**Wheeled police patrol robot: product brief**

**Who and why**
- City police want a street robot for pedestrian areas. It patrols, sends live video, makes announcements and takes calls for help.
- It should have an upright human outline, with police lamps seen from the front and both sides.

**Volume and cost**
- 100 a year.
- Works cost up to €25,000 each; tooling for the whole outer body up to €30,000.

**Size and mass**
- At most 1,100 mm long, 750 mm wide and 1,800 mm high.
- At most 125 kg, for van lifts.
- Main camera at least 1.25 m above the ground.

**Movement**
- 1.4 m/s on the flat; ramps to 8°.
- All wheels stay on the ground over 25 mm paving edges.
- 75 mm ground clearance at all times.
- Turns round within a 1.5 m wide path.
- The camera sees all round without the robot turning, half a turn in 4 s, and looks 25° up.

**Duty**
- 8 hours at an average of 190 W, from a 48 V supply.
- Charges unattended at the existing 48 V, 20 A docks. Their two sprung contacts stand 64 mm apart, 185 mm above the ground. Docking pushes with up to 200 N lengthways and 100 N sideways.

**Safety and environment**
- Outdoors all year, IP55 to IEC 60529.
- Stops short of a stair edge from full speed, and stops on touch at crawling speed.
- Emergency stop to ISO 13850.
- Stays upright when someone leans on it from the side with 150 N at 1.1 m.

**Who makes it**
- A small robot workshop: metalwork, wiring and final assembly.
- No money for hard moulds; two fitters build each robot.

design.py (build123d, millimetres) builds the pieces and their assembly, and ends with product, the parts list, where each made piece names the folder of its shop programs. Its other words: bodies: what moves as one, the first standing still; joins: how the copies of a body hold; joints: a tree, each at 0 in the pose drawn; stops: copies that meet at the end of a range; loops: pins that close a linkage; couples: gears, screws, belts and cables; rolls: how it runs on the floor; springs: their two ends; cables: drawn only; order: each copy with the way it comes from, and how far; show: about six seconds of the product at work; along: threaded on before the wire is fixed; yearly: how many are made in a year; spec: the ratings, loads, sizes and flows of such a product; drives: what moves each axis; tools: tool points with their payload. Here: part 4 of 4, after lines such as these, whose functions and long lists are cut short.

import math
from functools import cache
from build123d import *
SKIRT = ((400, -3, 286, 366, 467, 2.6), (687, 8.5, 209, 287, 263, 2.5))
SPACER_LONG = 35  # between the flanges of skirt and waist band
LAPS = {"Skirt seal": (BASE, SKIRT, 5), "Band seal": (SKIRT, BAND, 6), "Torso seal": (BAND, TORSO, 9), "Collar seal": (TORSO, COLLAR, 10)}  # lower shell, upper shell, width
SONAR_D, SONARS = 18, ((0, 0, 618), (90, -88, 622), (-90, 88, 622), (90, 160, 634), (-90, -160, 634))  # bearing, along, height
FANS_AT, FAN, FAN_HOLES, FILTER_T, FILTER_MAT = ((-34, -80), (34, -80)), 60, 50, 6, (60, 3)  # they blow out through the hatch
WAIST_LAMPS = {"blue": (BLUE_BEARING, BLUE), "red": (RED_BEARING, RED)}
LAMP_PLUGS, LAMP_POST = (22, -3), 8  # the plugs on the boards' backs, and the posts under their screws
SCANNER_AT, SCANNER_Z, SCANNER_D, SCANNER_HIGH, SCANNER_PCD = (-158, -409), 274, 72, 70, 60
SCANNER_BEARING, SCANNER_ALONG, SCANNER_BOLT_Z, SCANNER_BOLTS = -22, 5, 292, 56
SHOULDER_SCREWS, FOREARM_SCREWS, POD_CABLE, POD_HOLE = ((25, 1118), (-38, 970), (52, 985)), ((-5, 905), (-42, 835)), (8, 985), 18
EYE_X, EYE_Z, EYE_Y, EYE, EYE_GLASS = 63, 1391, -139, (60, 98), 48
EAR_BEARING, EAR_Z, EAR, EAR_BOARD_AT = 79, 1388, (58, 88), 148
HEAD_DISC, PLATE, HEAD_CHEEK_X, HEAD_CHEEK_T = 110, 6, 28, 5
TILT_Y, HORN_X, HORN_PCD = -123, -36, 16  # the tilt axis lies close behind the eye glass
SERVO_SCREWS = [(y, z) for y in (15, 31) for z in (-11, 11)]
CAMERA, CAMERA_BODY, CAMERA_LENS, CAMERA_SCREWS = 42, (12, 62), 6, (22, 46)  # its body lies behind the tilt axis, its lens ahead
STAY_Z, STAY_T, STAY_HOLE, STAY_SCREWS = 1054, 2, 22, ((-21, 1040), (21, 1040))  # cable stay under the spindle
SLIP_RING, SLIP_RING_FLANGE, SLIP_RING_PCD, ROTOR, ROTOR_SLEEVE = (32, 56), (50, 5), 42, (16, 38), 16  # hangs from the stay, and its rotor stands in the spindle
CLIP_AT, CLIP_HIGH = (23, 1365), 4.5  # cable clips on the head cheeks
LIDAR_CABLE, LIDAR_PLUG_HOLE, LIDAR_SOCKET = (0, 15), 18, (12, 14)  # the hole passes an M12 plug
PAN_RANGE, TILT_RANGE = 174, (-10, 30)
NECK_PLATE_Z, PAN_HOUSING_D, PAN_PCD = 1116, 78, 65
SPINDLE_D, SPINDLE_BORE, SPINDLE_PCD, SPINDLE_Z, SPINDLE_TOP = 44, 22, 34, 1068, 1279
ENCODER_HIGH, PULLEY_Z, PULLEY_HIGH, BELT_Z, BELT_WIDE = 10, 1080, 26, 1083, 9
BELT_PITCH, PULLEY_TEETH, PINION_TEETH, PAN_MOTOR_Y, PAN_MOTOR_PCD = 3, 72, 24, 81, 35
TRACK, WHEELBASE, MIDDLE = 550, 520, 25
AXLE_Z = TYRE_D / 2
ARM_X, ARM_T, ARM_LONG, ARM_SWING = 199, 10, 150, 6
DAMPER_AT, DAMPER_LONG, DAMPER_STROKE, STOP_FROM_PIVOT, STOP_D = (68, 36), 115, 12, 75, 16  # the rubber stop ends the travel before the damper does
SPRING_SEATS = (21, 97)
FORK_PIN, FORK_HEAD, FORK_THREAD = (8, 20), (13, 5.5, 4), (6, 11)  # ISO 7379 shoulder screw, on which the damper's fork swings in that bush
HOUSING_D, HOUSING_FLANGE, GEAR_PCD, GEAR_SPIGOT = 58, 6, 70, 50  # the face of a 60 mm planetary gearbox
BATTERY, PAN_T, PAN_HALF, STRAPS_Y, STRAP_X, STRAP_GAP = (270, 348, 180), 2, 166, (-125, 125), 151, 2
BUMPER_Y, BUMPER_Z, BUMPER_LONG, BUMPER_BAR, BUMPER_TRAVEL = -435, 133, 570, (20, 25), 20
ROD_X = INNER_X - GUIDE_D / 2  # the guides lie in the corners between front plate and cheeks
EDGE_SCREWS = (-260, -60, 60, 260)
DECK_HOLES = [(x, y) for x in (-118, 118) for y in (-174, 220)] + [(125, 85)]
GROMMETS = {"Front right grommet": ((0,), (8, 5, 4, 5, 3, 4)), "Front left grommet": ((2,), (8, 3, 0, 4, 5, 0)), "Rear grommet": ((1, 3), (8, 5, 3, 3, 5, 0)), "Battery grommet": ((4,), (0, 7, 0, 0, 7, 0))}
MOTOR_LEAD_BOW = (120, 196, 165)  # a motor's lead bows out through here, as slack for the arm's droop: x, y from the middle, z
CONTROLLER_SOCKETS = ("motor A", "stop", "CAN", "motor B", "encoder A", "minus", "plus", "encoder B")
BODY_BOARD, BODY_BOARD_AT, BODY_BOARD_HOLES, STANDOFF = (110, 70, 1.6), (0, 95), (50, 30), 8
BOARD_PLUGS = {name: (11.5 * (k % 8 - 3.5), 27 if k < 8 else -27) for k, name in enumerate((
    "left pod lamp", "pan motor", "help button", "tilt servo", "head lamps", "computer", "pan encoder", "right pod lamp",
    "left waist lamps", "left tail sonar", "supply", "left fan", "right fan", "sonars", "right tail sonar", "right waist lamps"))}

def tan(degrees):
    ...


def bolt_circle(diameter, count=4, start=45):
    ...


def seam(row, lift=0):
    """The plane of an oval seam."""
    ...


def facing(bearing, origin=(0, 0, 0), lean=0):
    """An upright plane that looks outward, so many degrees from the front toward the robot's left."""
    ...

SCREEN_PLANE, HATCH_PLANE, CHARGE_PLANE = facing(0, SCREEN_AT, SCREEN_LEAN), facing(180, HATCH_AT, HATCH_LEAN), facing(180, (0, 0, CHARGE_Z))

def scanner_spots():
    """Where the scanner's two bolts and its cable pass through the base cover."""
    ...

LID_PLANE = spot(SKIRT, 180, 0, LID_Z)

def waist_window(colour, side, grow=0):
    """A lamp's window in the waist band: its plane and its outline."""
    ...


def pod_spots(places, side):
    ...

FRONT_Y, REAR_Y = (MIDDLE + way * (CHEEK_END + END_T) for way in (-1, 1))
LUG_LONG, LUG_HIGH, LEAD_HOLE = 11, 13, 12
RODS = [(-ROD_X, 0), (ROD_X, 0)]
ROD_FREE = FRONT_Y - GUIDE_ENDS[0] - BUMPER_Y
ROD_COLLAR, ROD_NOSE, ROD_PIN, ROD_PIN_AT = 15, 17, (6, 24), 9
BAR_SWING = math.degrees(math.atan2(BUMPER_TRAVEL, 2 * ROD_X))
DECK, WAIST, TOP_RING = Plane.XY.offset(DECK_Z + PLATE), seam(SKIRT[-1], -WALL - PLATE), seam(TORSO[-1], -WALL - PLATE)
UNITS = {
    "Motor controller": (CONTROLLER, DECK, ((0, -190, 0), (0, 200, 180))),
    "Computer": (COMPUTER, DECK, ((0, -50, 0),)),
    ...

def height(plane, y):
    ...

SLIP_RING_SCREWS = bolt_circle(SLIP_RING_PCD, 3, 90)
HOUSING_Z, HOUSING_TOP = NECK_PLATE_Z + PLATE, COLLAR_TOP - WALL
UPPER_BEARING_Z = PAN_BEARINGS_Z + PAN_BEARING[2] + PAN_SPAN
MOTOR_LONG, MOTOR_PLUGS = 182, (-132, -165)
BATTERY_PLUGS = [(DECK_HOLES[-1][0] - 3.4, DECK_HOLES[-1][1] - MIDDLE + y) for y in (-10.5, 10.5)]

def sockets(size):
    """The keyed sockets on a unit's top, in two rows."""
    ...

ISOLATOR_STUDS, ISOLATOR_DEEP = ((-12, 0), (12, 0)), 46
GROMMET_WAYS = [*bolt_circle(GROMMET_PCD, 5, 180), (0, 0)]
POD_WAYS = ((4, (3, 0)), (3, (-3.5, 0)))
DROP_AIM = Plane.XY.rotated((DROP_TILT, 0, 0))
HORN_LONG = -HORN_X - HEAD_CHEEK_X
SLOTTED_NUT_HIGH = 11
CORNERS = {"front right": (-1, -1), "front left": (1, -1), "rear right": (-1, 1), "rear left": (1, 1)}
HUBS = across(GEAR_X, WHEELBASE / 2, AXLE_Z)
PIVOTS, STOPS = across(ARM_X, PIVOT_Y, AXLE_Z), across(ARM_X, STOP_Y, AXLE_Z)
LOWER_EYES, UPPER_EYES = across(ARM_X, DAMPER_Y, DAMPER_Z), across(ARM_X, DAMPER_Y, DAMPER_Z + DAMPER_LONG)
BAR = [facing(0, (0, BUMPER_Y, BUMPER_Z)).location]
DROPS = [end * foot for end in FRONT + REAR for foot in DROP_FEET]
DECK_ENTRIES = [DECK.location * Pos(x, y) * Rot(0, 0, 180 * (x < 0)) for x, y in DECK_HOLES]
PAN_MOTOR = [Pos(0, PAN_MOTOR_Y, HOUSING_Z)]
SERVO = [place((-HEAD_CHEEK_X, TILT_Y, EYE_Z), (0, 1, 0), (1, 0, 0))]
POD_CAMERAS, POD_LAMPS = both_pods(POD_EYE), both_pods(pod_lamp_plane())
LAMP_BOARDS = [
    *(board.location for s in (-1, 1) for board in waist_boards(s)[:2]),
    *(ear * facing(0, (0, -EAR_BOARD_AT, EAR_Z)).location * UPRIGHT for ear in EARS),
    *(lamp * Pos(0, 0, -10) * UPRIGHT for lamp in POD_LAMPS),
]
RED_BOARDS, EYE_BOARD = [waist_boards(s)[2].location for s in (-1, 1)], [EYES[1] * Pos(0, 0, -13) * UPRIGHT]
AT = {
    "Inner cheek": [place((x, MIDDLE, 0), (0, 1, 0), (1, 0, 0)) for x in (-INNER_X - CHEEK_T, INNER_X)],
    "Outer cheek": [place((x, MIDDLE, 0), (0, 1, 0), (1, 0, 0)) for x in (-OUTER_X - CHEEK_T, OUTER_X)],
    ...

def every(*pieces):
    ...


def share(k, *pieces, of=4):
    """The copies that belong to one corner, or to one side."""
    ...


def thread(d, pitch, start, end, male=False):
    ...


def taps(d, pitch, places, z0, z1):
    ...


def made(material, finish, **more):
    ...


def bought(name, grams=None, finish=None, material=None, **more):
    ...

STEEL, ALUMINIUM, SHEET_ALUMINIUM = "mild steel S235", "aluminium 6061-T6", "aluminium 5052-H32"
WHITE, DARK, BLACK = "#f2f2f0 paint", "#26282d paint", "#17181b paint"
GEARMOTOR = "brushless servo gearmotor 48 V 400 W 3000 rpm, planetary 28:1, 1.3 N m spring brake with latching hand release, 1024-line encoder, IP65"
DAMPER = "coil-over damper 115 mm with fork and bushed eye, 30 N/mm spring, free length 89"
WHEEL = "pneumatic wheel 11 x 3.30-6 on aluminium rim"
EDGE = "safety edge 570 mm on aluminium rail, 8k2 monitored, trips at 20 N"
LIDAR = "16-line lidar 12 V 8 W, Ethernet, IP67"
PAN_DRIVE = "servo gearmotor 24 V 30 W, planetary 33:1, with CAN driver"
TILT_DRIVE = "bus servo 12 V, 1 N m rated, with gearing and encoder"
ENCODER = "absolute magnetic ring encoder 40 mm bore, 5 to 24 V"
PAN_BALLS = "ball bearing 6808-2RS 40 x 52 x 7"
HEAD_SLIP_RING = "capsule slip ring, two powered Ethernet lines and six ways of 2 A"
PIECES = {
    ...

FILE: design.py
    "Neck plate": made(ALUMINIUM, "aluminium"),
    "Panel": made(ALUMINIUM, "aluminium"),
    "Pan housing": made(ALUMINIUM, "aluminium"),
    "Spindle": made(ALUMINIUM, "aluminium"),
    "Pan inner spacer": made(ALUMINIUM, "aluminium"),
    "Pan outer spacer": made(ALUMINIUM, "aluminium"),
    "Pan long spacer": made(ALUMINIUM, "aluminium"),
    "Head base": made(ALUMINIUM, "aluminium"),
    "Head cheek": made(ALUMINIUM, "aluminium"),
    "Head top": made(ALUMINIUM, "aluminium"),
    "Neck ring": made(ALUMINIUM, BLACK),
    "Camera cradle": made(SHEET_ALUMINIUM, "black anodised aluminium"),
    "Pedestal foot": made(ALUMINIUM, WHITE),
    "Lidar cup": made(ALUMINIUM, WHITE),
    "Body board": made("FR4", "green plastic"),
    "Lamp board": made("FR4", "white plastic"),
    "Red board": made("FR4", "white plastic"),
    "Eye board": made("FR4", "white plastic"),
    "Tyre": bought(WHEEL, 1500, "black rubber", "rubber"),
    "Rim": bought(WHEEL, 750, DARK, "aluminium"),
    "Gearmotor": bought(GEARMOTOR, 2650, BLACK, "aluminium", threads=taps(5, 0.8, bolt_circle(GEAR_PCD), 0, -10)),
    "Gearmotor shaft": bought(GEARMOTOR, 75, "steel", "steel"),
    "Damper": bought(DAMPER, 140, BLACK, "aluminium"),
    "Damper rod": bought(DAMPER, 90, "chrome", "steel"),
    "Damper spring": bought(DAMPER, 170, BLACK, "spring steel"),
    "Pivot bush": bought("flanged bush, oiled sintered bronze, 16 x 20 x 16, flange 24 x 2", 14, "bronze", "sintered bronze"),
    "Fork bush": bought("wrapped bronze bush ISO 3547, PTFE-lined, 8 x 10 x 10", 2, "bronze", "bronze"),
    "Guide bush": bought("flanged bush, oiled sintered bronze, 12 x 17 x 14, flange 22 x 2", 13, "bronze", "sintered bronze"),
    "Stop bush": bought("rubber stop bush on a steel sleeve 16 x 8 x 49.5", 20, "black rubber", "rubber"),
    "Wheel bearing outer ring": bought("BEARING 6204"),
    "Wheel bearing inner ring": bought("BEARING 6204"),
    "Circlip": bought("circlip DIN 472 47 x 1.75", 6, "blackened steel", "spring steel", flexible=True),
    "Lip seal": bought("shaft seal NBR 32 x 42 x 6", 7, "black rubber", "rubber NBR"),
    "Axle key": bought("parallel key DIN 6885 A 6 x 6 x 18", 5, "steel", "steel"),
    "Pan key": bought("parallel key DIN 6885 A 5 x 5 x 16", 3, "steel", "steel"),
    "Rivet nut": bought("flush rivet nut M6", 4, "zinc steel", "steel", threads=taps(6, 1, [(0, 0)], 0, 13)),
    "Edge rail": bought(EDGE, 170, "aluminium", "aluminium", threads=taps(5, 0.8, [(x, 0) for x in EDGE_SCREWS], 0, 10)),
    "Safety edge": bought(EDGE, 250, "#3a3c40 rubber", "rubber EPDM"),
    "Battery": bought("LiFePO4 battery pack 48 V 40 Ah with BMS protection, thermistor and 80 A fuse, 60 A, IP67 with sealed plugs", 19000, "#2a2d33 paint", "steel"),
    "Motor controller": bought("dual brushless servo driver 48 V, 2 x 20 A peak, supply limited to 30 A, CAN, safe torque off, safe brake outputs", 550, BLACK, "aluminium"),
    "Computer": bought("fanless computer 12 V 45 W, CAN, Ethernet, HDMI, USB", 1600, "aluminium", "aluminium"),
    "Converter 24 V": bought("DC-DC converter 48 V to 24 V 5 A", 280, "aluminium", "aluminium"),
    "Converter 12 V": bought("DC-DC converter 48 V to 12 V 15 A", 300, "aluminium", "aluminium"),
    "Safety relay": bought("programmable two-channel safety relay 24 V with 8k2 edge input, 12 further inputs, delayed outputs, and speed and direction monitor", 420, "yellow plastic", "PC"),
    "Contactor": bought("DC contactor 48 V 100 A, 24 V coil, with mirror contact and precharge", 360, "black plastic", "PA6"),
    "Inertial unit": bought("inertial measuring unit 5 V, USB", 50, "red paint", "aluminium"),
    "Fuse block": bought("covered fuse block 58 V with minus bar, fuses 60 A, 7.5 A and 5 A, and a separate 25 A way", 240, "black plastic", "PA6"),
    "Branch fuses": bought("covered fuse box 12 V with fuses 7.5 A, 5 A, 3 A and 3 A", 70, "black plastic", "PA6"),
    "Isolator": bought("battery isolator switch 48 V 100 A with booted studs, for a 22 mm hole", 150, "red plastic", "PA6", threads=[thread(22, 1, (0, 0, 0), (0, 0, 13), True)]),
    "Router": bought("4G and Wi-Fi router 12 V 8 W with antenna and a six-port switch that passes 30 W on to its Ethernet leads", 380, DARK, "aluminium"),
    "Charging diode": bought("ideal diode 60 V 30 A", 110, BLACK, "aluminium"),
    "Amplifier": bought("audio amplifier 12 V 20 W", 150, "aluminium", "aluminium"),
    "Speaker": bought("waterproof loudspeaker 4 ohm 20 W", 280, "black plastic", "ABS"),
    "Drop sensor": bought("time-of-flight drop sensor 24 V, 2 m, switching output, on a 30 degree foot, IP67", 30, "black plastic", "ABS"),
    "Sonar": bought("ultrasonic sensor 12 V, 18 mm push-in, bus type", 15, "black plastic", "ABS"),
    "Scanner": bought("2D safety laser scanner 12 V 3 W, Ethernet and two field outputs, IP65", 260, "black plastic", "PC", threads=taps(3, 0.5, bolt_circle(SCANNER_PCD), 0, 8)),
    "Screen glass": bought("toughened glass 178 x 300 x 3", 400, "clear", "glass"),
    "Display": bought("13.3 inch display 12 V 12 W, HDMI and USB", 600, "#66798a plastic", "ABS"),
    "Pod camera": bought("wide-angle camera with microphone 12 V 3 W, Ethernet, IP66", 160, "black plastic", "PC"),
    "Eye camera": bought("zoom camera 12 V 4 W, Ethernet", 130, "black plastic", "aluminium", threads=taps(3, 0.5, [(0, y) for y in CAMERA_SCREWS], -CAMERA / 2, 7 - CAMERA / 2)),
    "Lidar base": bought(LIDAR, 350, WHITE, "aluminium", threads=taps(6.35, 1.27, [(0, 0)], 0, 9)),
    "Lidar window": bought(LIDAR, 400, "#0c1622 plastic", "PC"),
    "Lidar cap": bought(LIDAR, 80, WHITE, "aluminium"),
    "Tilt servo": bought(TILT_DRIVE, 75, "black plastic", "aluminium", threads=taps(2.5, 0.45, SERVO_SCREWS, 0, 6)),
    "Tilt horn": bought(TILT_DRIVE, 8, "aluminium", "aluminium", threads=taps(2.5, 0.45, bolt_circle(HORN_PCD), -HORN_LONG, 6 - HORN_LONG)),
    "Pan motor": bought(PAN_DRIVE, 420, BLACK, "aluminium", threads=taps(3, 0.5, bolt_circle(PAN_MOTOR_PCD), 0, 8)),
    "Pan motor shaft": bought(PAN_DRIVE, 25, "steel", "steel"),
    "Pan pulley": bought("timing pulley HTD 3M, 72 teeth, 40 bore with keyway", 100, "aluminium", "aluminium"),
    "Pan pinion": bought("timing pulley HTD 3M, 24 teeth, 8 bore", 20, "aluminium", "aluminium", threads=[thread(4, 0.7, (4, 0, 20), (9.5, 0, 20))]),
    "Pan belt": bought("timing belt HTD 312-3M-9", 8, "black rubber", "rubber"),
    "Pan bearing outer ring": bought(PAN_BALLS, 21, "steel", "steel"),
    "Pan bearing inner ring": bought(PAN_BALLS, 12, "steel", "steel"),
    "Encoder head": bought(ENCODER, 45, "black plastic", "aluminium"),
    "Encoder ring": bought(ENCODER, 40, "steel", "steel", threads=[thread(3, 0.5, (0, -20, ENCODER_HIGH / 2), (0, -25, ENCODER_HIGH / 2))]),
    "Slip ring": bought(HEAD_SLIP_RING, 75, "black plastic", "aluminium", threads=taps(3, 0.5, SLIP_RING_SCREWS, 0, -SLIP_RING_FLANGE[1])),
    "Slip ring rotor": bought(HEAD_SLIP_RING, 20, "black plastic", "PA6"),
    "Rotor sleeve": bought("rubber bush 16 x 22 x 16", 4, "black rubber", "rubber EPDM"),
    "Spindle nut": bought("lock nut KMK 8, M40 x 1.5, with locking insert", 100, "steel", "steel", threads=taps(40, 1.5, [(0, 0)], 0, SLOTTED_NUT_HIGH)),
    "V-ring": bought("V-ring seal V-45A NBR", 6, "black rubber", "rubber NBR"),
    "Splash seal": bought("edge seal EPDM, 1,700 mm", 170, "black rubber", "rubber EPDM"),
    "Front right grommet": bought("split grommet for a 40 mm hole, ways 8, 5, 5, 4, 4 and 3", 14, "black rubber", "rubber EPDM"),
    "Front left grommet": bought("split grommet for a 40 mm hole, ways 8, 5, 4 and 3", 14, "black rubber", "rubber EPDM"),
    "Rear grommet": bought("split grommet for a 40 mm hole, ways 8, 5, 5, 3 and 3", 14, "black rubber", "rubber EPDM"),
    "Battery grommet": bought("split grommet for a 40 mm hole, ways 7 and 7", 14, "black rubber", "rubber EPDM"),
    "Pod grommet": bought("split grommet for an 18 mm hole, ways 4 and 3", 3, "black rubber", "rubber EPDM"),
    "Skirt seal": bought("self-adhesive EPDM sealing strip, wedge section, 5 x 2,340 mm", 60, "black rubber", "rubber EPDM"),
    "Band seal": bought("self-adhesive EPDM sealing strip, wedge section, 6 x 1,580 mm", 50, "black rubber", "rubber EPDM"),
    "Torso seal": bought("self-adhesive EPDM sealing strip, wedge section, 9 x 1,530 mm", 55, "black rubber", "rubber EPDM"),
    "Collar seal": bought("self-adhesive EPDM sealing strip, wedge section, 10 x 1,280 mm", 60, "black rubber", "rubber EPDM"),
    "Head seal": bought("self-adhesive foam strip 2.6 x 2.7", 3, "#f2f2f0 rubber", "foam"),
    "Hatch seal": bought("EPDM cord 2.5 square, 770 mm", 6, "black rubber", "rubber EPDM"),
    "Lid seal": bought("closed-cell EPDM sponge cord 3 square, soft grade 2A1, 790 mm", 2, "black rubber", "foam"),
    "Pedestal seal": bought("ORING 78x2", material="rubber EPDM"),
    "Battery pad": bought("self-adhesive foam pad 240 x 28 x 3", 4, "black rubber", "foam"),
    "Display pad": bought("self-adhesive foam pad 160 x 16 x 2", 1, "black rubber", "foam"),
    "Cable lug": bought("flag cable lug 4 mm2 for M5, tinned copper", 3, "tin", "copper"),
    "Fan filter": bought("louvred air filter for a 60 mm fan, IP55 with its mat", 12, "#f2f2f0 plastic", "ABS"),
    "Filter mat": bought("water-repellent air filter mat G3, 60 x 3", 1, "#c9cbd0 rubber", "foam"),
    "Lead grommet": bought("grommet for a 12 mm hole and a 5 mm cable", 1, "black rubber", "rubber EPDM"),
    "Deck drain": bought("duckbill drain valve for a 12 mm hole", 2, "black rubber", "rubber EPDM"),
    "Cable clip": bought("self-adhesive cable clamp, 4.5 mm", 1, "black plastic", "PA6"),
    "Fan": bought("exhaust fan 60 x 15, 12 V 1.5 W", 35, "black plastic", "PBT"),
    "Stop button": bought("emergency stop button 22 mm, two break contacts, 24 V 3 A", 60, "red plastic", "PA6", threads=[thread(22, 1, (0, 0, 0), (0, 0, -15), True)]),
    "Help button": bought("push button 22 mm, 24 V 1 A", 40, "green plastic", "PA6", threads=[thread(22, 1, (0, 0, 0), (0, 0, -15), True)]),
    "Key switch": bought("key switch 22 mm, run, reset and push, 24 V 3 A", 55, "chrome", "zinc", threads=[thread(22, 1, (0, 0, 0), (0, 0, -15), True)]),
    "Button nut": bought("panel nut M22 x 1", 4, "black plastic", "PA6", threads=taps(22, 1, [(0, 0)], 0, 5)),
    "Waist spacer": bought("hexagon spacer M4 x 35, male and female", 14, "zinc steel", "steel", threads=[thread(4, 0.7, (0, 0, 0), (0, 0, -10), True), *taps(4, 0.7, [(0, 0)], SPACER_LONG, SPACER_LONG - 10)]),
    "Board standoff": bought("hexagon spacer M3 x 8, male and female", 2, "brass", "brass", threads=[thread(3, 0.5, (0, 0, 0), (0, 0, -5), True), *taps(3, 0.5, [(0, 0)], STANDOFF, 1)]),
    "Hatch insert": bought("INSERT M4x8"),
    "Lid insert": bought("INSERT M4x8"),
    "Stop pin": bought("hardened dowel ISO 8734, 5 m6 x 16", 2.5, "steel", "steel"),
    "Lidar dowel": bought("ISO2338 4x10"),
    "Diamond pin": bought("diamond locating pin, shank 3 m6 x 5, head 4 g6 x 5", 0.6, "stainless steel", "stainless steel"),
    "Foot pin": bought("ISO2338 4x35"),
    "Spindle pin": bought("ISO2338 3x10"),
    "Rod pin": bought("ISO2338 6x24"),
    "Lidar screw": bought("socket cap screw 1/4-20 x 5/8", 6, "stainless steel", "stainless steel", threads=[thread(6.35, 1.27, (0, 0, 0), (0, 0, -15.9), True)]),
    "Pan screw": bought("ISO7380 M6x12"),
    "Strap screw": bought("ISO7380 M6x14"),
    "Strap nut": bought("ISO7040 M6"),
    "Pivot washer": bought("heavy washer DIN 7349 M12", 26, "zinc steel", "steel"),
    "Pivot nut": bought("ISO7040 M12"),
    "Stop bolt": bought("ISO7380 M8x70"),
    "Stop nut": bought("ISO7040 M8"),
    "Damper bolt": bought("ISO7380 M8x70"),
    "Damper nut": bought("ISO7040 M8"),
    "Fork bolt": bought("shoulder screw ISO 7379, 8 f9 x 20, thread M6", 14, "stainless steel", "stainless steel",
                        threads=[thread(FORK_THREAD[0], 1, (0, 0, -FORK_PIN[1]), (0, 0, -FORK_PIN[1] - FORK_THREAD[1]), True)]),
    "Fork washer": bought("ISO7089 M6"),
    "Fork nut": bought("ISO7040 M6"),
    "Gearmotor screw": bought("ISO4762 M5x25"),
    "Axle washer": bought("heavy washer DIN 7349 M12", 26, "zinc steel", "steel"),
    "Axle nut": bought("ISO7040 M12"),
    "Wheel screw": bought("ISO4762 M8x16"),
    "Edge screw": bought("ISO7380 M5x30"),
    "Rod washer": bought("ISO7089 M8"),
    "Rod nut": bought("ISO7040 M8"),
    "Speaker screw": bought("ISO7380 M4x8"),
    "Drop sensor screw": bought("ISO7380 M4x8"),
    "Deck screw": bought("ISO4762 M6x20"),
    "Deck unit screw": bought("ISO4762 M4x10"),
    "Rear unit screw": bought("ISO4762 M4x8"),
    "Front unit screw": bought("ISO4762 M4x8"),
    "Board screw": bought("ISO4762 M3x6"),
    "Pan housing screw": bought("ISO4762 M4x25"),
    "Pan motor screw": bought("ISO4762 M3x12"),
    "Pinion screw": bought("ISO4026 M4x5"),
    "Encoder screw": bought("ISO4026 M3x4"),
    "Neck ring screw": bought("ISO4762 M4x18"),
    "Cover screw": bought("ISO7380 M4x8"),
    "Lid screw": bought("ISO7380 M4x10"),
    "Stay screw": bought("ISO7380 M4x8"),
    "Slip ring screw": bought("ISO7380 M3x6"),
    "Scanner screw": bought("ISO4762 M3x10"),
    "Scanner bolt": bought("ISO7380 M5x16", finish="stainless steel"),
    "Scanner nut": bought("ISO7040 M5"),
    "Contact screw": bought("ISO10642 M5x40", finish="stainless steel"),
    "Block screw": bought("ISO7380 M5x20"),
    "Lug washer": bought("ISO7089 M5", finish="stainless steel"),
    "Lug nut": bought("ISO7040 M5"),
    "Band screw": bought("ISO7380 M4x10"),
    "Lamp screw": bought("TAPPING 2.9x9.5"),
    "Torso screw": bought("ISO7380 M4x10"),
    "Clamp screw": bought("TAPPING 2.9x9.5"),
    "Hatch screw": bought("ISO7380 M4x10"),
    "Fan screw": bought("ISO7380 M4x30"),
    "Fan nut": bought("ISO10511 M4"),
    "Inlet screw": bought("ISO7380 M4x16"),
    "Inlet nut": bought("ISO10511 M4"),
    "Pod screw": bought("TAPPING 4.2x13"),
    "Pod camera screw": bought("TAPPING 2.9x9.5"),
    "Neck screw": bought("ISO4762 M4x16"),
    "Head screw": bought("ISO4762 M4x14"),
    "Servo screw": bought("ISO7380 M2.5x8"),
    "Horn screw": bought("ISO7380 M2.5x6"),
    "Camera screw": bought("ISO7380 M3x8"),
    "Foot screw": bought("ISO4762 M4x20"),
    "Cup screw": bought("ISO4026 M4x8"),
}
for name, piece in PIECES.items():
    if "bought" not in piece:
        piece["folder"] = name.lower().replace(" ", "_")


def put(copies, way=None, travel=60, **more):
    step = {"put": [copies] if isinstance(copies, str) else copies, **more}
    return {**step, "from": [round(v, 5) for v in way], "travel": travel} if way is not None else step


def fit(copies, travel=40, way=1):
    """Copies that go in along their own z."""
    copies = [copies] if isinstance(copies, str) else copies
    steps = {}
    for copy in copies:
        name, k = copy.rsplit("-", 1)
        steps.setdefault(tuple(round(way * v, 5) + 0 for v in Plane(AT[name][int(k) - 1]).z_dir), []).append(copy)
    return [put(alike, direction, travel) for direction, alike in steps.items()]


def group(name, steps, way, travel, *beside):
    return [{"group": name, "steps": steps}, put(["@" + name, *beside], way, travel)]


ABOVE, BELOW, AHEAD, BEHIND, LEFT, RIGHT = (0, 0, 1), (0, 0, -1), (0, -1, 0), (0, 1, 0), (1, 0, 0), (-1, 0, 0)


def corner_steps(k, name):
    out, inward = (CORNERS[name][0], 0, 0), (-CORNERS[name][0], 0, 0)
    one = lambda *pieces: share(k, *pieces)
    inboard, outboard = zip(one("Wheel bearing outer ring"), one("Wheel bearing inner ring"))
    hub = [put(one("Bearing housing")), put(list(outboard), inward, 90), put(one("Inner spacer", "Outer spacer"), inward, 80), put(list(inboard), inward, 70), put(one("Circlip"), inward, 50),
           put(one("Lip seal"), out, 20), put(one("Axle"), inward, 140)]
    arm = [put(one("Arm")), put(one("Arm boss"), out, 50), *fit(one("Pivot bush"), 30), *fit(one("Fork bush"), 20), *group(f"{name} hub", hub, inward, 140),
           put(one("Gearmotor", "Gearmotor shaft"), inward, 50), *fit(one("Gearmotor screw")), put(one("Axle key"), (0, -CORNERS[name][1], 0), 20), put(one("Hub"), out, 60),
           put(one("Axle washer"), out, 30), put(one("Axle nut"), out, 30), put(one("Damper", "Damper rod", "Damper spring"), ABOVE, 40), *fit(one("Fork bolt")), *fit(one("Fork washer"), 20), *fit(one("Fork nut"), 20),
           put(one("Stop bush"), out, 60)]
    return [*group(f"{name} arm", arm, BELOW, 220), *fit(one("Pivot pin", "Stop bolt", "Damper bolt"), 90), *fit(one("Pivot washer"), 30), *fit(one("Pivot nut", "Stop nut", "Damper nut"), 30)]


def waist_lamp_steps(k, side):
    screws = every("Lamp screw")
    steps = [put(f"{side} lamp holder-1"), *fit([*every("Lamp board")[2 * k:2 * k + 2], f"Red board-{k + 1}"], 15), *fit(screws[4 * k:4 * k + 4] + screws[8 + 2 * k:10 + 2 * k], 15)]
    return group(f"{side} waist lamps", steps, seam(SKIRT[-1]).z_dir, 30)


def pod_steps(k, side):
    one, out = lambda *pieces: share(k, *pieces, of=2), (2 * k - 1, 0, 0)
    shoulder = [put(f"{side} shoulder-1"), *fit(one("Pod lens"), 10, out[0]), put(f"Lamp board-{7 + k}", (-out[0], 0, 0), 70), *fit(one("Pod camera"), 70, -1), *fit(one("Pod camera screw"), 20)]
    return [*group(f"{side} pod", shoulder, out, 60), put(f"{side} forearm-1", out, 60), *fit(one("Pod screw"), 25)]


ORDER = [
    put("Inner cheek-1"), put(every("Sill", "Cross tube"), LEFT, 40), put("Inner cheek-2", LEFT, 40), put("Front plate-1", AHEAD), put("Rear plate-1", BEHIND), put(every("Rod guide"), AHEAD), put(every("Dock bracket"), BEHIND),
    put("Rail-1", RIGHT), put("Rail-2", LEFT), put("Outer cheek-1", RIGHT), put("Outer cheek-2", LEFT), put(every("Rivet nut"), ABOVE, 30), *fit(every("Lead grommet"), 20),
    *fit(every("Guide bush"), 20), put("Speaker-1", AHEAD), *fit(every("Drop sensor")), *fit(every("Speaker screw", "Drop sensor screw")),
    *group("bumper", [put("Bumper bar-1"), put(every("Edge rail", "Safety edge"), AHEAD), *fit(every("Edge screw")), put(every("Bumper rod"), BEHIND, 30), put(every("Rod pin"), ABOVE, 30),
                      put(every("Bumper spring"), BEHIND, 160)], AHEAD, 160),
    *fit(every("Rod washer"), 25), *fit(every("Rod nut"), 25),
    *(step for k, name in enumerate(CORNERS) for step in corner_steps(k, name)),
    *group("battery", [put("Belly pan-1"), put("Battery-1", ABOVE), *fit(every("Battery pad")), put(every("Battery strap"), ABOVE, 200), *fit(every("Strap screw")), *fit(every("Strap nut"), 20)], BELOW, 220),
    *fit(every("Pan screw")),
    *group("frame", [put("Deck-1"), put(every("Splash wall", "Lower front post", "Lower rear post"), ABOVE), put("Waist plate-1", ABOVE), put(every("Upper front post", "Upper rear post"), ABOVE),
                     put("Neck plate-1", ABOVE, 120), put("Panel-1", BEHIND), put("Top ring-1", ABOVE),
                     *(put(parts, path=[[0, 0, 90], [420 * v for v in way]]) for parts, way in (
                         (every(*GROMMETS, "Deck drain"), LEFT), ("Computer-1", AHEAD), (every("Converter 24 V", "Converter 12 V"), BEHIND), ("Motor controller-1", AHEAD), ("Motor controller-2", BEHIND),
                         ("Safety relay-1", RIGHT), (every("Contactor", "Inertial unit"), LEFT), (every("Deck unit screw"), LEFT))),
                     put("Splash seal-1", ABOVE, 860)], ABOVE, 90),
    *fit(every("Deck screw")),
    put(every("Fuse block", "Router", "Branch fuses"), BEHIND), *fit(every("Rear unit screw"), 20), put(every("Charging diode", "Amplifier"), AHEAD, 300), *fit(every("Front unit screw"), 20),
    *fit(every("Board standoff"), 20), put("Body board-1", BEHIND), *fit(every("Board screw"), 20),
    *group("pan unit", [put("Pan housing-1"), put(["Pan bearing outer ring-1", "Pan bearing inner ring-1"], ABOVE, 70), put(every("Pan inner spacer", "Pan outer spacer"), ABOVE, 70),
                        *group("spindle", [put("Spindle-1"), put("Spindle pin-1", ABOVE, 20), put(["Pan bearing outer ring-2", "Pan bearing inner ring-2"], BELOW, 170)], ABOVE, 190),
                        put("Pan long spacer-1", BELOW, 120), put("Encoder ring-1", BELOW, 60), *fit("Encoder screw-1", 15)], ABOVE, 190),
    put("Encoder head-1", BELOW, 55), put(every("Pan housing screw"), path=[[0, 0, -70], [0, -300, 0]]),
    put("Pan key-1", LEFT, 20), put(every("Pan motor", "Pan motor shaft"), ABOVE, 150), *fit(every("Pan motor screw"), 20),
    # The endless belt is laid round both flanged pulleys on the bench, and the three go on together.
    *group("belt drive", [put(every("Pan pulley", "Pan pinion")), put("Pan belt-1", in_place="wound")], BELOW, 45), put("Spindle nut-1", BELOW, 20), *fit("Pinion screw-1", 15),
    {"group": "slip ring", "steps": [put("Cable stay-1"), put(every("Slip ring", "Slip ring rotor"), BELOW, 50), *fit(every("Slip ring screw"), 20), put("Rotor sleeve-1", ABOVE, 30)]},
    put("@slip ring", path=[[0, 0, -30], [0, -300, 0]]), *fit(every("Stay screw"), 300),
    *group("base cover", [put("Base cover-1"), *fit(every("Sonar")[len(SONARS):]),
                          *group("scanner", [put("Scanner mount-1"), put("Scanner-1", ABOVE, 70), *fit(every("Scanner screw"), 20)], facing(SCANNER_BEARING).z_dir, 60),
                          *fit(every("Scanner bolt")), *fit(every("Scanner nut"), 20)], ABOVE, 1220),
    *fit(every("Cover screw")),
    *group("contacts", [put("Contact block-1"), put(every("Contact"), BEHIND, 20), put(every("Contact sleeve"), AHEAD, 30), *fit(every("Contact screw"), 50),
                        *fit(every("Cable lug"), 20), *fit(every("Lug washer"), 20), *fit(every("Lug nut"), 20)], BEHIND, 60),
    *fit(every("Block screw")), put("Skirt seal-1", ABOVE, 940),
    *group("skirt", [put("Skirt-1"), *fit(every("Sonar")[:len(SONARS)]), put("Service frame-1", -LID_PLANE.z_dir, 60), *fit(every("Lid insert")), put("Lid seal-1", LID_PLANE.z_dir)], ABOVE, 940),
    *group("lid", [put("Service lid-1"), *fit(every("Filter mat")[2:], 70), *fit(every("Fan filter")[2:], 70), *fit(every("Inlet screw"), 30), *fit(every("Inlet nut"), 20)], LID_PLANE.z_dir, 90), *fit(every("Lid screw")),
    *fit(every("Waist spacer"), 20), *(step for k, side in enumerate(("Right", "Left")) for step in waist_lamp_steps(k, side)), put("Band seal-1", ABOVE, 680),
    *group("band", [put("Waist band-1"), *(put(f"{side} {colour} lens-1", waist_window(colour, s)[0].z_dir, 70) for s, side in ((-1, "Right"), (1, "Left")) for colour in WAIST_LAMPS)], ABOVE, 680),
    *fit(every("Band screw"), 20), put("Torso seal-1", ABOVE, 640),
    *group("torso", [put("Torso-1"), put("Screen bezel-1", -SCREEN_PLANE.z_dir, 50), *fit("Screen glass-1", 30, -1), *fit("Display-1", 30, -1),
                     *group("upper clamp", [put("Display clamp-2"), *fit("Display pad-2")], -SCREEN_PLANE.z_dir, 20), *group("lower clamp", [put("Display clamp-1"), *fit("Display pad-1")], -SCREEN_PLANE.z_dir, 20), *fit(every("Clamp screw"), 20),
                     put("Hatch frame-1", -HATCH_PLANE.z_dir, 50), *fit(every("Hatch insert", "Hatch seal", "Pod grommet"), 40), *pod_steps(0, "Right"), *pod_steps(1, "Left")], ABOVE, 640),
    *fit(every("Torso screw"), 20),
    *group("hatch", [put("Hatch-1"), *fit(every("Stop button", "Help button", "Key switch"), 50), *fit("Isolator-1", 50, -1), *fit(every("Button nut"), 45), *fit(every("Fan") + every("Filter mat")[:2], 20), *fit(every("Fan filter")[:2], 20), *fit(every("Fan screw")), *fit(every("Fan nut"), 20)], HATCH_PLANE.z_dir, 90),
    *fit(every("Hatch screw")),
    put("Collar seal-1", ABOVE, 190), put("Collar-1", ABOVE, 190), put("Neck ring-1", ABOVE, 70), *fit(every("Neck ring screw")), put("Stop pin-1", ABOVE, 20), put("V-ring-1", ABOVE, 50),
    *group("head frame", [put("Head base-1"), put(every("Head cheek"), ABOVE), put("Head top-1", ABOVE), put(every("Cable clip"), BEHIND), put(every("Tilt servo", "Tilt horn"), path=[[12, 0, 0], [0, -70, 0]]), *fit(every("Servo screw"), 20),
                          put("Camera cradle-1", RIGHT), *fit(every("Horn screw"), 20), put("Eye camera-1", RIGHT), *fit(every("Camera screw"), 20),
                          *group("chin", [put("Chin-1"), *(put(tab, (-math.sin(math.radians(a)), math.cos(math.radians(a)), 0), 15) for tab, a in zip(every("Rim tab"), (45, 135, 225, 315))), *fit("Head seal-1")], BELOW, 70),
                          put("Neck-1", BELOW), *fit(every("Neck screw"))], ABOVE, 60),
    *fit(every("Head screw"), 20),
    *group("crown", [put("Crown-1"), put("Mask-1", AHEAD, 160), put(every("Camera eye", "Lamp eye"), AHEAD), put("Eye glass-1", AHEAD),
                     *(put(f"Ear {part}-{k + 1}", facing(s * EAR_BEARING).z_dir * way, 40) for part, way in (("holder", -1), ("lens", 1)) for k, s in enumerate((-1, 1))),
                     *fit([*every("Lamp board")[4:6], "Eye board-1"], 12, -1), *fit(every("Lamp screw")[12:], 15)], ABOVE, 190),
    *group("foot", [put("Pedestal foot-1"), put(every("Foot pin"), ABOVE, 40), put("Pedestal seal-1", BELOW, 20)], ABOVE, 60), *fit(every("Foot screw")),
    *group("lidar", [put("Lidar cup-1"), put([*every("Lidar dowel", "Diamond pin"), "Pedestal seal-2"], ABOVE, 20), put(every("Lidar base", "Lidar window", "Lidar cap"), ABOVE), *fit("Lidar screw-1")], ABOVE, 40), *fit(every("Cup screw"), 20),
    *(step for k, (s, _) in enumerate(CORNERS.values()) for step in (put(share(k, "Rim", "Tyre"), (s, 0, 0), 120), *fit(share(k, "Wheel screw")))), *fit(every("Hub cap")),
]


def joined(kind, first, second):
    """Pairs copies of two pieces in turn; the shorter list is spread over the longer."""
    a, b = (every(x) if isinstance(x, str) else x for x in (first, second))
    n = max(len(a), len(b))
    return [[a[k * len(a) // n], b[k * len(b) // n], kind] for k in range(n)]


JOINS = [
    # MIG fillet welds in steel
    *(pair for cheek in every("Inner cheek") for other in ("Sill", "Cross tube", "Front plate", "Rear plate") for pair in joined("weld", [cheek], other)),
    *joined("weld", "Rod guide", "Front plate"), *joined("weld", "Rod guide", "Inner cheek"), *joined("weld", "Dock bracket", "Rear plate"),
    *joined("weld", "Inner cheek", "Rail"), *joined("weld", "Outer cheek", "Rail"), *joined("weld", "Arm", "Arm boss"),
    # TIG fillet welds in aluminium
    *(pair for level, plates in (("Lower", ("Deck", "Waist plate")), ("Upper", ("Waist plate", "Top ring", "Neck plate"))) for end in ("front", "rear") for other in plates for pair in joined("weld", f"{level} {end} post", other)),
    *joined("weld", "Splash wall", "Deck"), *joined("weld", "Upper rear post", "Panel"), *joined("weld", "Head cheek", "Head base"), *joined("weld", "Head cheek", "Head top"),
    *joined("crimp", "Rivet nut", "Rail"),
    # The inserts are knurled and melted in, and the grommets also have a lip on each side of their wall
    *(pair for a, b in (("Pivot bush", "Arm boss"), ("Fork bush", "Arm"), ("Guide bush", "Rod guide"), ("Rod pin", "Bumper rod"), ("Wheel bearing outer ring", "Bearing housing"), ("Wheel bearing inner ring", "Axle"), ("Lip seal", "Bearing housing"), ("Axle key", "Axle"),
                        (["Pan bearing inner ring-2"], "Spindle"), ("Rotor sleeve", "Spindle"), ("Rotor sleeve", "Slip ring rotor"), ("Pan key", "Spindle"), ("V-ring", "Spindle"), ("Stop pin", "Neck ring"),
                        ("Lidar dowel", "Lidar cup"), ("Diamond pin", "Lidar cup"), ("Foot pin", "Pedestal foot"), ("Spindle pin", "Spindle"), ("Hatch insert", "Hatch frame"), (every(*GROMMETS), "Deck"),
                        ("Lead grommet", "Rear plate"), ("Pod grommet", "Torso"), ("Deck drain", "Deck"), ("Lid insert", "Service frame")) for pair in joined("press", a, b)),
    *joined("snap", "Hub cap", every("Rim")[:2]), *joined("snap", every("Sonar")[:len(SONARS)], "Skirt"), *joined("snap", every("Sonar")[len(SONARS):], "Base cover"),
    # Elastic polyurethane adhesive, which also seals, 2 mm thick between screen glass and screen bezel; pads, clips and sealing strips are self-adhesive
    *(pair for a, b in (("Left blue lens", "Waist band"), ("Right blue lens", "Waist band"), ("Left red lens", "Waist band"), ("Right red lens", "Waist band"),
                        ("Screen bezel", "Torso"), ("Hatch frame", "Torso"), ("Screen glass", "Screen bezel"), ("Rim tab", "Chin"), ("Mask", "Crown"), ("Ear lens", "Crown"), ("Ear holder", "Crown"),
                        ("Left lamp holder", "Skirt"), ("Right lamp holder", "Skirt"),
                        ("Camera eye", "Mask"), ("Lamp eye", "Mask"), ("Eye glass", "Camera eye"), ("Splash seal", "Splash wall"), ("Cable clip", "Head cheek"),
                        ("Service frame", "Skirt"), ("Lid seal", "Service frame"), ("Hatch seal", "Hatch frame"), ("Head seal", "Chin"), ("Battery pad", "Battery"), ("Display pad", "Display clamp"),
                        *zip(LAPS, ("Base cover", "Skirt", "Waist band", "Torso"))) for pair in joined("glue", a, b)),
    *joined("glue", "Pod lens", every("Right shoulder", "Left shoulder")), *joined("glue", every("Lamp board")[6:], every("Right shoulder", "Left shoulder")),
]

BODIES, JOINTS, LOOPS, SPRINGS, DRIVES, ENDS = {"body": []}, [], [], [], [], []
for k, (name, (s, e)) in enumerate(CORNERS.items()):
    arm, wheel, damper, rod = (f"{name} {part}" for part in ("arm", "wheel", "damper", "damper rod"))
    BODIES[arm] = share(k, "Arm", "Arm boss", "Pivot bush", "Fork bush", "Gearmotor", "Gearmotor screw", "Bearing housing", "Wheel bearing outer ring", "Outer spacer", "Circlip", "Lip seal")
    BODIES[wheel] = share(k, "Gearmotor shaft", "Axle", "Wheel bearing inner ring", "Inner spacer", "Axle key", "Hub", "Axle washer", "Axle nut", "Rim", "Tyre", "Wheel screw") + every("Hub cap")[k:k + 1]
    BODIES[damper], BODIES[rod] = share(k, "Damper", "Damper spring"), share(k, "Damper rod", "Fork bolt", "Fork washer", "Fork nut")
    # The arm rests where its spring carries the robot; below that it follows the ground into a dip.
    JOINTS += [{"name": arm, "type": "hinge", "on": "body", "moves": arm, "at": PIVOTS[k].position, "axis": [e, 0, 0], "range": [-ARM_SWING, ARM_SWING], "holds_by": "load"},
               {"name": wheel, "type": "hinge", "on": arm, "moves": wheel, "at": [s * TRACK / 2, MIDDLE + e * WHEELBASE / 2, AXLE_Z], "axis": [1, 0, 0]},
               {"name": damper, "type": "hinge", "on": "body", "moves": damper, "at": UPPER_EYES[k].position, "axis": [1, 0, 0], "range": [-3, 3]},
               {"name": rod, "type": "slide", "on": damper, "moves": rod, "at": LOWER_EYES[k].position, "axis": [0, 0, 1], "range": [-DAMPER_STROKE, DAMPER_STROKE]}]
    LOOPS.append({"between": [rod, arm], "at": LOWER_EYES[k].position, "axis": [1, 0, 0]})
    SPRINGS.append({"copy": f"Damper spring-{k + 1}", "from": [damper, LOWER_EYES[k].position + (0, 0, SPRING_SEATS[1])], "to": [rod, LOWER_EYES[k].position + (0, 0, SPRING_SEATS[0])]})
    DRIVES.append({"joint": wheel, "by": share(k, "Gearmotor", "Gearmotor shaft"), "rated": 32, "peak": 60, "speed": 640, "brake": True})
    ENDS += [{"joint": arm, "at": way * ARM_SWING, "between": share(k, "Arm", "Stop bush")} for way in (-1, 1)]
BODIES["bumper"] = every("Bumper bar", "Edge rail", "Safety edge", "Edge screw")
for k, (rod, (x, _)) in enumerate(zip(("right bumper rod", "left bumper rod"), RODS)):
    BODIES[rod] = share(k, "Bumper rod", "Rod pin", "Rod washer", "Rod nut", of=2)
    JOINTS.append({"name": rod, "type": "slide", "on": "body", "moves": rod, "at": [x, FRONT_Y, BUMPER_Z], "axis": [0, 1, 0], "range": [0, BUMPER_TRAVEL]})
    SPRINGS.append({"copy": f"Bumper spring-{k + 1}", "from": ["body", [x, BUMPER_Y + ROD_FREE, BUMPER_Z]], "to": ["bumper", [x, BUMPER_Y, BUMPER_Z]]})
    front_bush, rear_bush = share(k, "Guide bush", of=2)
    ENDS += [{"joint": rod, "at": 0, "between": [f"Rod washer-{k + 1}", rear_bush]}, {"joint": rod, "at": BUMPER_TRAVEL, "between": [f"Bumper rod-{k + 1}", front_bush]}]
LOOPS.append({"between": ["bumper", "left bumper rod"], "type": "slot", "at": [ROD_X, BUMPER_Y - ROD_PIN_AT, BUMPER_Z], "axis": [0, 0, 1], "along": [1, 0, 0]})
BODIES["head"] = every("Spindle", "Pan bearing inner ring", "Pan inner spacer", "Pan long spacer", "Encoder ring", "Encoder screw", "Slip ring rotor", "Rotor sleeve", "Spindle pin", "Pan key", "Pan pulley", "Spindle nut", "V-ring", "Neck", "Chin", "Crown", "Mask",
                       "Neck screw", "Rim tab", "Head seal", "Camera eye", "Eye glass", "Lamp eye", "Eye board", "Ear lens", "Ear holder", "Head base", "Head top", "Head screw", "Head cheek", "Cable clip", "Tilt servo", "Servo screw", "Pedestal foot",
                       "Foot pin", "Pedestal seal", "Foot screw", "Lidar cup", "Cup screw", "Lidar dowel", "Diamond pin", "Lidar screw", "Lidar base", "Lidar window", "Lidar cap") + every("Lamp board")[4:6] + every("Lamp screw")[12:]
BODIES["pan pinion"] = every("Pan motor shaft", "Pan pinion", "Pinion screw")
BODIES["camera"] = every("Tilt horn", "Horn screw", "Camera cradle", "Eye camera", "Camera screw")
JOINTS += [{"name": "bumper", "type": "hinge", "on": "right bumper rod", "moves": "bumper", "at": [-ROD_X, BUMPER_Y - ROD_PIN_AT, BUMPER_Z], "axis": [0, 0, 1], "range": [-BAR_SWING, BAR_SWING]},
           {"name": "head pan", "type": "hinge", "on": "body", "moves": "head", "at": [0, 0, UPPER_BEARING_Z], "axis": [0, 0, 1], "range": [-PAN_RANGE, PAN_RANGE]},
           {"name": "pan pinion", "type": "hinge", "on": "body", "moves": "pan pinion", "at": [0, PAN_MOTOR_Y, HOUSING_Z], "axis": [0, 0, 1]},
           {"name": "camera tilt", "type": "hinge", "on": "head", "moves": "camera", "at": [HORN_X, TILT_Y, EYE_Z], "axis": [-1, 0, 0], "range": list(TILT_RANGE)}]
DRIVES += [{"joint": "head pan", "by": every("Pan motor", "Pan motor shaft"), "rated": 3, "peak": 6, "speed": 60},
           {"joint": "camera tilt", "by": every("Tilt servo", "Tilt horn"), "rated": 1, "peak": 2, "speed": 30}]

# ---- Harness. The red and black leads of battery, drivers and dock are single cores; every other cable carries both poles, and ends in a keyed plug


def cable(d, colour, start, via, end):
    """Straight runs with round bends from one plug to another. Where it passes from body to body, it hangs free."""
    way = [p if isinstance(p, list) else ["body", Vector(p)] for p in (*start, *via, *end[::-1])]
    runs = [b[1] - a[1] for a, b in zip(way, way[1:])]
    wants = [0, *(4.5 * d * tan(u.get_angle(v) / 2) for u, v in zip(runs, runs[1:])), 0]
    room = [min(1, 0.97 * run.length / (a + b + 0.01)) for run, a, b in zip(runs, wants, wants[1:])]
    through = [[*way[0], runs[0].normalized()]]
    for k in range(1, len(runs)):
        (body, p), reach = way[k], wants[k] * min(room[k - 1:k + 1])
        u, v = runs[k - 1].normalized(), runs[k].normalized()
        crown = [[body, p + (v - u) * (reach * tan(u.get_angle(v) / 4) / max((v - u).length, 0.01)), (u + v).normalized()]]
        before, after = (way[k + side][0] == body for side in (-1, 1))
        bend = [[body, p - u * reach, u]] * before + crown * (before and after and u.get_angle(v) > 60) + [[body, p + v * reach, v]] * after
        through += bend if reach > 2 else [[body, p, (u + v).normalized()]]
    through.append([*way[-1], runs[-1].normalized()])
    return {"d": d, "finish": f"{colour} PVC plastic", "through": [[body, [round(v, 1) for v in p], [round(v, 3) for v in way]] for body, p, way in through]}


def on(body, *points):
    return [[body, Vector(p)] for p in points]


def stub(at, point, rise, way=(0, 0, 1)):
    """A cable's end on a piece, and the point where it first bends."""
    return [(at * Pos(Vector(point) + Vector(way) * h)).position for h in (0, rise)]


def socket(name, k, rise, copy=0):
    size = UNITS[name][0]
    return stub(AT[name][copy], (*sockets(size)[k], size[2] + 6), rise)


def controller(name, rise, copy):
    return socket("Motor controller", CONTROLLER_SOCKETS.index(name), rise, copy)


def port(name, rise):
    return stub(AT["Body board"][0], (*BOARD_PLUGS[name], BODY_BOARD[2]), rise)


def lamp(board, side, rise=22):
    """The plug at one end of a lamp board's back, or in its middle."""
    return stub(board, (side * LAMP_PLUGS[0], LAMP_PLUGS[1], 0), -rise)


def entry(k, way, low=60, high=130):
    """Up through one way of a grommet in the deck; left and right are mirror images."""
    return [(DECK_ENTRIES[k] * Pos(*GROMMET_WAYS[way if DECK_HOLES[k][0] < 0 else -way % 5], z)).position for z in (-low, high)]


def clip(side):
    """Up through the clip on a head cheek, and out through the cheek's window."""
    x, (y, z) = side * (HEAD_CHEEK_X - CLIP_HIGH), CLIP_AT
    return on("head", (x, y, z - 22), (x, y, z + 22), (x - side * 6, 0, z + 46), (side * 62, 0, z + 46))


def isolator(k, way, rise=36):
    return stub(AT["Isolator"][0], Vector(*ISOLATOR_STUDS[k], 5 - ISOLATOR_DEEP) + Vector(way) * 4, rise, way)


def riser(x, y, way=1):
    """Up, or down, through a window of the waist plate."""
    return [(x, y, height(WAIST, y) + z) for z in (-30, 62)][::way]


def round_panel(side, z, out=0):
    """From behind the panel to its front."""
    return [(side * (114 + out), 164, z), (side * (114 + out), 72, z)]


def stator(x, y, rise=28):
    return stub(AT["Slip ring"][0], (x, y, -SLIP_RING[1]), -rise)


def rotor(x, y):
    """From the slip ring up through the spindle, with which the head's leads turn."""
    return on("head", (x, y, STAY_Z + ROTOR[1]), (x, y, SPINDLE_TOP + 28))


def sonar(k, side=0):
    return stub(AT["Sonar"][k], (side * 4, 0, -16), -15)


def drop_sensor(k):
    return stub(DROPS[k] * DROP_AIM.location, (0, 8, 12), 18, (0, 1, 0))


def pod_hole(side, way):
    """From the torso out into a pod."""
    return stub(pod_spots([POD_CABLE], side)[0].location, (side * POD_WAYS[way][1][0], 0, -26), 52)


# 48 V, battery, 60 A fuse: isolator, fuse block, contactor, two drivers that draw 30 A each at most. Each pole is a 7 mm single core of 10 mm2.
#   Each driver feeds two motors and their brakes (8 mm cables, 20 A peak) and reads their encoders (5 mm).
# 48 V, dock contacts, 20 A (5 mm single cores, 4 mm2): the ideal diode, which keeps the bare contacts dead, a 25 A fuse, and the battery's side of the isolator. With the isolator off, the dock reaches only the battery.
# 24 V, converter behind a 5 A fuse, 5 A: the safety relay, and through it the contactor's coil, the pan motor, the drop sensors, and each driver's logic, torque-off input and brake supply.
#   At the stop button the drivers, told over CAN, slow the robot; 0.7 s later, slowed or not, the relay takes torque and brake supply off and drops the contactor, whose mirror contact is read back; the key switch resets it, and at "push" opens the brakes with the torque off.
#   The scanner's outer field holds the speed to 0.3 m/s, from which the bumper's travel and edge stop the robot. Its inner field, the edge and the drop sensors stop it and leave it free to creep the other way.
#   The crest of a ramp looks like a drop: at a mapped ramp the computer asks the relay to mute the drop sensors, which it grants for 2 m and at 0.3 m/s at most.
# 12 V, converter behind a 7.5 A fuse, 15 A: branch fuses for computer (7.5 A; with display and inertial unit), router (5 A; with lidar, scanner and three cameras on powered Ethernet), amplifier (3 A) and body board (3 A).
# The body board feeds eleven lamp boards, two fans and the tilt servo, and reads seven sonars, the pan encoder and the help button. CAN joins it, the drivers, the pan motor and the safety relay to the computer.
#   Each pin-out has a plug of its own there: supply XH 2, pod lamps and fans PH 2, waist and head lamps PH 3, CAN PH 4, sensors and servo EH 3, help button ZH 2.
# Each lead of the hatch has a service loop, so that the hatch comes 150 mm out while it is wired.
BATTERY_ENDS = [stub(AT["Battery"][0], (*at, BATTERY[2] + 8), 170) for at in BATTERY_PLUGS]
CABLES = [
    cable(7, "red", BATTERY_ENDS[0], [*riser(70, 172), (112, 184, 822)], isolator(0, (-1, 0, 0), 84)),
    cable(7, "black", BATTERY_ENDS[1], riser(46, 156)[:1], socket("Fuse block", 0, 32)),
    cable(7, "red", isolator(1, (1, 0, 0), 80), [(-106, 180, 844)], socket("Fuse block", 9, 28)),
    cable(7, "red", socket("Fuse block", 1, 32), [riser(23, 152)[0], (136, 30, 520)], socket("Contactor", 3, 50)),
    cable(7, "red", socket("Contactor", 2, 64), [], controller("plus", 84, 0)),
    cable(7, "red", socket("Contactor", 1, 40), [(146, 120, 448)], controller("plus", 60, 1)),
    cable(7, "black", socket("Fuse block", 2, 32), [riser(0, 152)[0], (-10, 60, 500)], controller("minus", 100, 0)),
    cable(7, "black", socket("Fuse block", 3, 32), riser(-23, 156)[:1], controller("minus", 84, 1)),
    cable(5, "orange", socket("Fuse block", 4, 26), riser(-46, 156)[:1], socket("Converter 24 V", 3, 60)),
    cable(5, "orange", socket("Fuse block", 7, 44), [(11, 186, 776), riser(11, 174)[0]], socket("Converter 12 V", 2, 60)),
    # dock
    cable(5, "red", stub(AT["Cable lug"][0], (0, LUG_LONG, LUG_HIGH), 86), [(32, 322, 230), *entry(3, 1, 96), (50, 110, 560), *riser(52, 62), (40, 56, 900)], socket("Charging diode", 0, 28)),
    cable(5, "black", stub(AT["Cable lug"][1], (0, LUG_LONG, LUG_HIGH), 86), [(-32, 322, 230), *entry(1, 1, 96), *riser(-34, 184), (-34, 206, 800)], socket("Fuse block", 8, 42)),
    cable(5, "red", socket("Charging diode", 1, 22), round_panel(1, 862)[::-1], socket("Fuse block", 5, 24)),
    cable(7, "red", socket("Fuse block", 6, 32), [(88, 192, 842), (78, 196, 902)], isolator(0, (0, -1, 0))),
    # stop circuit
    cable(4, "yellow", socket("Converter 24 V", 0, 50), [], socket("Safety relay", 6, 32)),
    cable(4, "yellow", socket("Safety relay", 2, 112), [], socket("Contactor", 0, 106)),
    cable(5, "yellow", socket("Safety relay", 0, 40), [], controller("stop", 66, 0)),
    cable(5, "yellow", socket("Safety relay", 13, 50), [(-110, 112, 452), (-56, 190, 452)], controller("stop", 64, 1)),
    cable(4, "violet", socket("Safety relay", 1, 34), [], socket("Computer", 0, 24)),
    cable(4, "yellow", stub(AT["Stop button"][0], (10, 0, -30), 66, (1, 0, 0)), [(-78, 194, 830), *riser(-70, 174, -1)], socket("Safety relay", 4, 110)),
    cable(4, "yellow", stub(AT["Key switch"][0], (10, 0, -30), 26, (1, 0, 0)), [(-66, 198, 884), (-126, 198, 824), *riser(-60, 184, -1)], socket("Safety relay", 5, 80)),
    cable(4, "black", on("bumper", *stub(BAR[0], (0, 0, BUMPER_BAR[0] + 10), -66)), [(0, -372, 152), (-28, -364, 205), (-28, -300, 225), *entry(0, 2, 136, 100), (-122, -108, 446)], socket("Safety relay", 7, 44)),
    cable(4, "yellow", stub(scanner_spots()[2].location, (4, 0, 3), -25), [(-146, -322, 294), (-134, -270, 260), *entry(0, 5, 88, 112), (-122, -108, 458)], socket("Safety relay", 8, 56)),
    cable(3, "black", drop_sensor(0), [(-75, -364, 205), (-75, -300, 215), *entry(0, 4, 112, 124), (-126, -108, 470)], socket("Safety relay", 9, 68)),
    cable(3, "black", drop_sensor(1), [(75, -364, 205), (75, -300, 215), *entry(2, 4, 112, 180)], socket("Safety relay", 10, 124)),
    cable(3, "black", drop_sensor(2), [(66, 414, 170), (66, 414, 244), *entry(3, 2, 102, 190)], socket("Safety relay", 11, 144)),
    cable(3, "black", drop_sensor(3), [(-66, 414, 170), (-66, 414, 244), *entry(1, 2, 102, 120), (-96, 170, 470), (-122, 108, 466)], socket("Safety relay", 12, 64)),
    # 12 V and data
    cable(6, "grey", socket("Converter 12 V", 3, 60), [(80, 170, 560), *riser(72, 148), (102, 146, 800), (102, 146, 940), (80, 176, 958)], socket("Branch fuses", 0, 21)),
    cable(5, "grey", socket("Branch fuses", 2, 18), [(-80, 176, 958), (-102, 146, 940), (-102, 146, 800), *riser(-74, 148, -1)], socket("Computer", 6, 60)),
    cable(4, "grey", socket("Branch fuses", 1, 17), [(0, 172, 930)], socket("Router", 2, 16)),
    cable(4, "grey", socket("Branch fuses", 3, 16), round_panel(1, 976), socket("Amplifier", 3, 26)),
    cable(4, "grey", socket("Branch fuses", 5, 20), [], port("supply", 40)),
    cable(4, "violet", socket("Computer", 1, 30), [], controller("CAN", 54, 0)),
    cable(4, "violet", socket("Computer", 8, 36), [], controller("CAN", 84, 1)),
    cable(4, "violet", socket("Computer", 5, 60), [*riser(-52, 30), (-70, 60, 1085), (-30, 150, 1096)], port("computer", 24)),
    cable(4, "black", socket("Computer", 4, 24), [], socket("Inertial unit", 1, 66)),
    cable(5, "blue", socket("Computer", 9, 80), [*riser(104, 40), *round_panel(1, 884, 8)[::-1]], socket("Router", 0, 20)),
    cable(6, "black", socket("Computer", 3, 70), [*riser(24, -150), (0, -170, 850)], stub(AT["Display"][0], (0, -50, 0), -30)),
    cable(3, "black", socket("Computer", 7, 40), riser(19, 60), socket("Amplifier", 1, 18)),
    cable(4, "black", stub(AT["Speaker"][0], (0, -25, -28), 50, (0, -1, 0)), [*entry(2, 2, 80), *riser(0, -140), (-19, 40, 790)], socket("Amplifier", 0, 22)),
    cable(5, "blue", stub(scanner_spots()[2].location, (-3, 0, 3), -25), [(-156, -322, 294), (-144, -270, 266), *entry(0, 3, 80, 150), *riser(-104, -20), *round_panel(-1, 870)[::-1]], socket("Router", 3, 20)),
    # neck and head; the leads of the lidar and the head's lamps have a loop, so that they can be unplugged with cup or crown lifted
    cable(4, "grey", socket("Safety relay", 3, 150), [*riser(-40, 20), (54, 34, 960), (54, 50, 1160)], stub(PAN_MOTOR[0], (20, 0, 60), 22, (1, 0, 0))),
    cable(3, "violet", port("pan motor", 22), [(40, 150, 1092), (62, 54, 1092), (62, 54, 1150)], stub(PAN_MOTOR[0], (20, 0, 44), 30, (1, 0, 0))),
    cable(3, "black", port("pan encoder", 22), [(-50, 150, 1098), (-62, 60, 1098)], stub(AT["Encoder head"][0], (-PAN_HOUSING_D / 2, 0, 4.5), 22, (-1, 0, 0))),
    cable(5, "blue", socket("Router", 5, 20), round_panel(1, 898), stator(6, 6, 46)),
    cable(4, "blue", socket("Router", 6, 14), round_panel(-1, 898), stator(-6, 6, 46)),
    cable(3, "grey", port("tilt servo", 22), [(14, 154, 1086), (44, 100, 1080), (44, 10, 1022), (44, -6, 970)], stator(6, -6)),
    cable(3, "black", port("head lamps", 22), [(-14, 154, 1086), (-44, 100, 1080), (-44, 10, 1022), (-44, -6, 970)], stator(-6, -6)),
    cable(5, "blue", rotor(-3, 3), on("head", (-3, 110, 1345), (0, 110, 1425)), on("head", *stub(AT["Lidar base"][0], (*LIDAR_CABLE, -LIDAR_SOCKET[1]), -60))),
    cable(4, "blue", rotor(-3, -3), clip(-1), on("camera", *stub(AT["Eye camera"][0], (0, CAMERA_BODY[1], 0), 22, (0, 1, 0)))),
    cable(3, "grey", rotor(3, -3), [], on("head", *stub(SERVO[0], (36, 0, 17), 20, (1, 0, 0)))),
    cable(3, "black", rotor(3, 3), [*clip(1), *on("head", (60, 110, 1400), (90, 100, 1340))], on("head", *lamp(LAMP_BOARDS[5], -1, 30))),
    cable(3, "black", on("head", *lamp(LAMP_BOARDS[5], 1)), [], on("head", *lamp(EYE_BOARD[0], -1))),
    cable(3, "black", on("head", *lamp(EYE_BOARD[0], 1)), on("head", (30, -84, 1452), (-70, -70, 1452)), on("head", *lamp(LAMP_BOARDS[4], 1))),
    # hatch and skirt
    cable(3, "black", port("help button", 38), [(90, 166, 1052), (90, 164, 1002)], stub(AT["Help button"][0], (0, 0, -38), -14)),
    cable(3, "black", port("sonars", 30), [(-82, 146, 984), (-82, 136, 790), *riser(-60, 138, -1), (-100, 174, 630), (-160, 172, 622)], sonar(4, -1)),
    cable(3, "black", sonar(4, 1), [(-180, 100, 620)], sonar(2, -1)), cable(3, "black", sonar(2, 1), [(-180, -160, 600), (-100, -235, 600)], sonar(0, -1)),
    cable(3, "black", sonar(0, 1), [(100, -235, 600), (180, -160, 600)], sonar(1, -1)), cable(3, "black", sonar(1, 1), [(180, 100, 620)], sonar(3, -1)),
]
for k, (s, side) in enumerate(((-1, "right"), (1, "left"))):
    rear_blue, front_blue = LAMP_BOARDS[2 * k:2 * k + 2]
    CABLES += [
        cable(4, "blue", socket("Router", 7 - 3 * k, 14), [*round_panel(s, 930), *pod_hole(s, 0)], stub(POD_CAMERAS[k], (0, -s * 24, -26), 20, (0, -s, 0))),
        cable(3, "black", port(f"{side} fan", 66), [(s * 32, 204, 978), (s * 84, 180, 982), (s * 84, 198, 948), (s * 44, 206, 944)], stub(AT["Fan"][1 - k], (0, -FAN / 2, 8), 16, (0, -1, 0))),
        cable(3, "black", sonar(len(SONARS) + k), [(s * 96, 400, 272), *entry(1 + 2 * k, 3, 74, 150), *riser(s * 124, 56), (s * 130, 140, 830), (s * 124, 150, 1010)], port(f"{side} tail sonar", 26)),
        cable(3, "black", port(f"{side} pod lamp", 20), [(s * 116, 146, 1030), (s * 120, 60, 1020), *pod_hole(s, 1)], lamp(LAMP_BOARDS[6 + k], -s, 18)),
        cable(3, "black", port(f"{side} waist lamps", 16), [(s * 110, 144, 994), (s * 128, 100, 990), (s * 126, -20, 790), (s * 126, -54, 715)], lamp(rear_blue, s, 30)),
        cable(3, "black", lamp(rear_blue, -s), [], lamp(front_blue, s)), cable(3, "black", lamp(front_blue, -s, 30), [], lamp(RED_BOARDS[k], 0, 30)),
    ]
for k, (name, (s, e)) in enumerate(CORNERS.items()):
    bow = (s * MOTOR_LEAD_BOW[0], MIDDLE + e * MOTOR_LEAD_BOW[1], MOTOR_LEAD_BOW[2])
    for d, colour, z, slack, way, use in ((8, "orange", MOTOR_PLUGS[0], [bow], 0, "motor"), (5, "green", MOTOR_PLUGS[1], [], 4 if e > 0 else 1, "encoder")):
        through_deck = entry(2 * (s > 0) + (e > 0), way, 66, 50 + 4 * d)
        CABLES.append(cable(d, colour, on(f"{name} arm", *stub(HUBS[k], (36, 0, z), 4.8 * d, (1, 0, 0))), slack + through_deck, controller(f"{use} {'A' if s == e else 'B'}", 8 + 4 * d, e > 0)))


WHEELS = [f"{name} wheel" for name in CORNERS]
product = {
    "name": "Wheeled police patrol robot",
    "yearly": 100,
    "pieces": PIECES,
    "bodies": BODIES,
    "joins": JOINS,
    "joints": JOINTS,
    "stops": ENDS,
    "loops": LOOPS,
    "couples": [{"follows": "pan pinion", "drive": "head pan", "between": ["Pan pinion-1", "Pan pulley-1"], "belt": "Pan belt-1"}],
    "rolls": {"along": [0, -1, 0], "wheels": [[wheel, tyre] for wheel, tyre in zip(WHEELS, every("Tyre"))]},
    "springs": SPRINGS,
    "drives": DRIVES,
    "tools": [{"on": "Eye camera-1", "at": [-EYE_X, TILT_Y - CAMERA_LENS, EYE_Z], "payload_kg": 0}],
    "cables": CABLES,
    "order": ORDER,
    "show": [{"move": {"roll": 700, "head pan": -60}, "seconds": 1.2},
             {"move": {"roll": 850, "head pan": -36, "front right arm": 5, "front left arm": 5}, "seconds": 0.4},
             {"move": {"roll": 1100, "head pan": -6, "front right arm": 0, "front left arm": 0, "rear right arm": 5, "rear left arm": 5}, "seconds": 0.5},
             {"move": {"roll": 1250, "head pan": 18, "rear right arm": 0, "rear left arm": 0}, "seconds": 0.4},
             {"light": True, "seconds": 0.3},
             {"move": {"head pan": 120, "camera tilt": 28}, "seconds": 1.7},
             {"move": {"head pan": 0, "camera tilt": 0, "roll": 0}, "seconds": 2}],
    "spec": {"grams": 113500, "size": [660, 985, 1595], "volts": 48, "watts": 190, "run_hours": 8, "ip": 55},
}
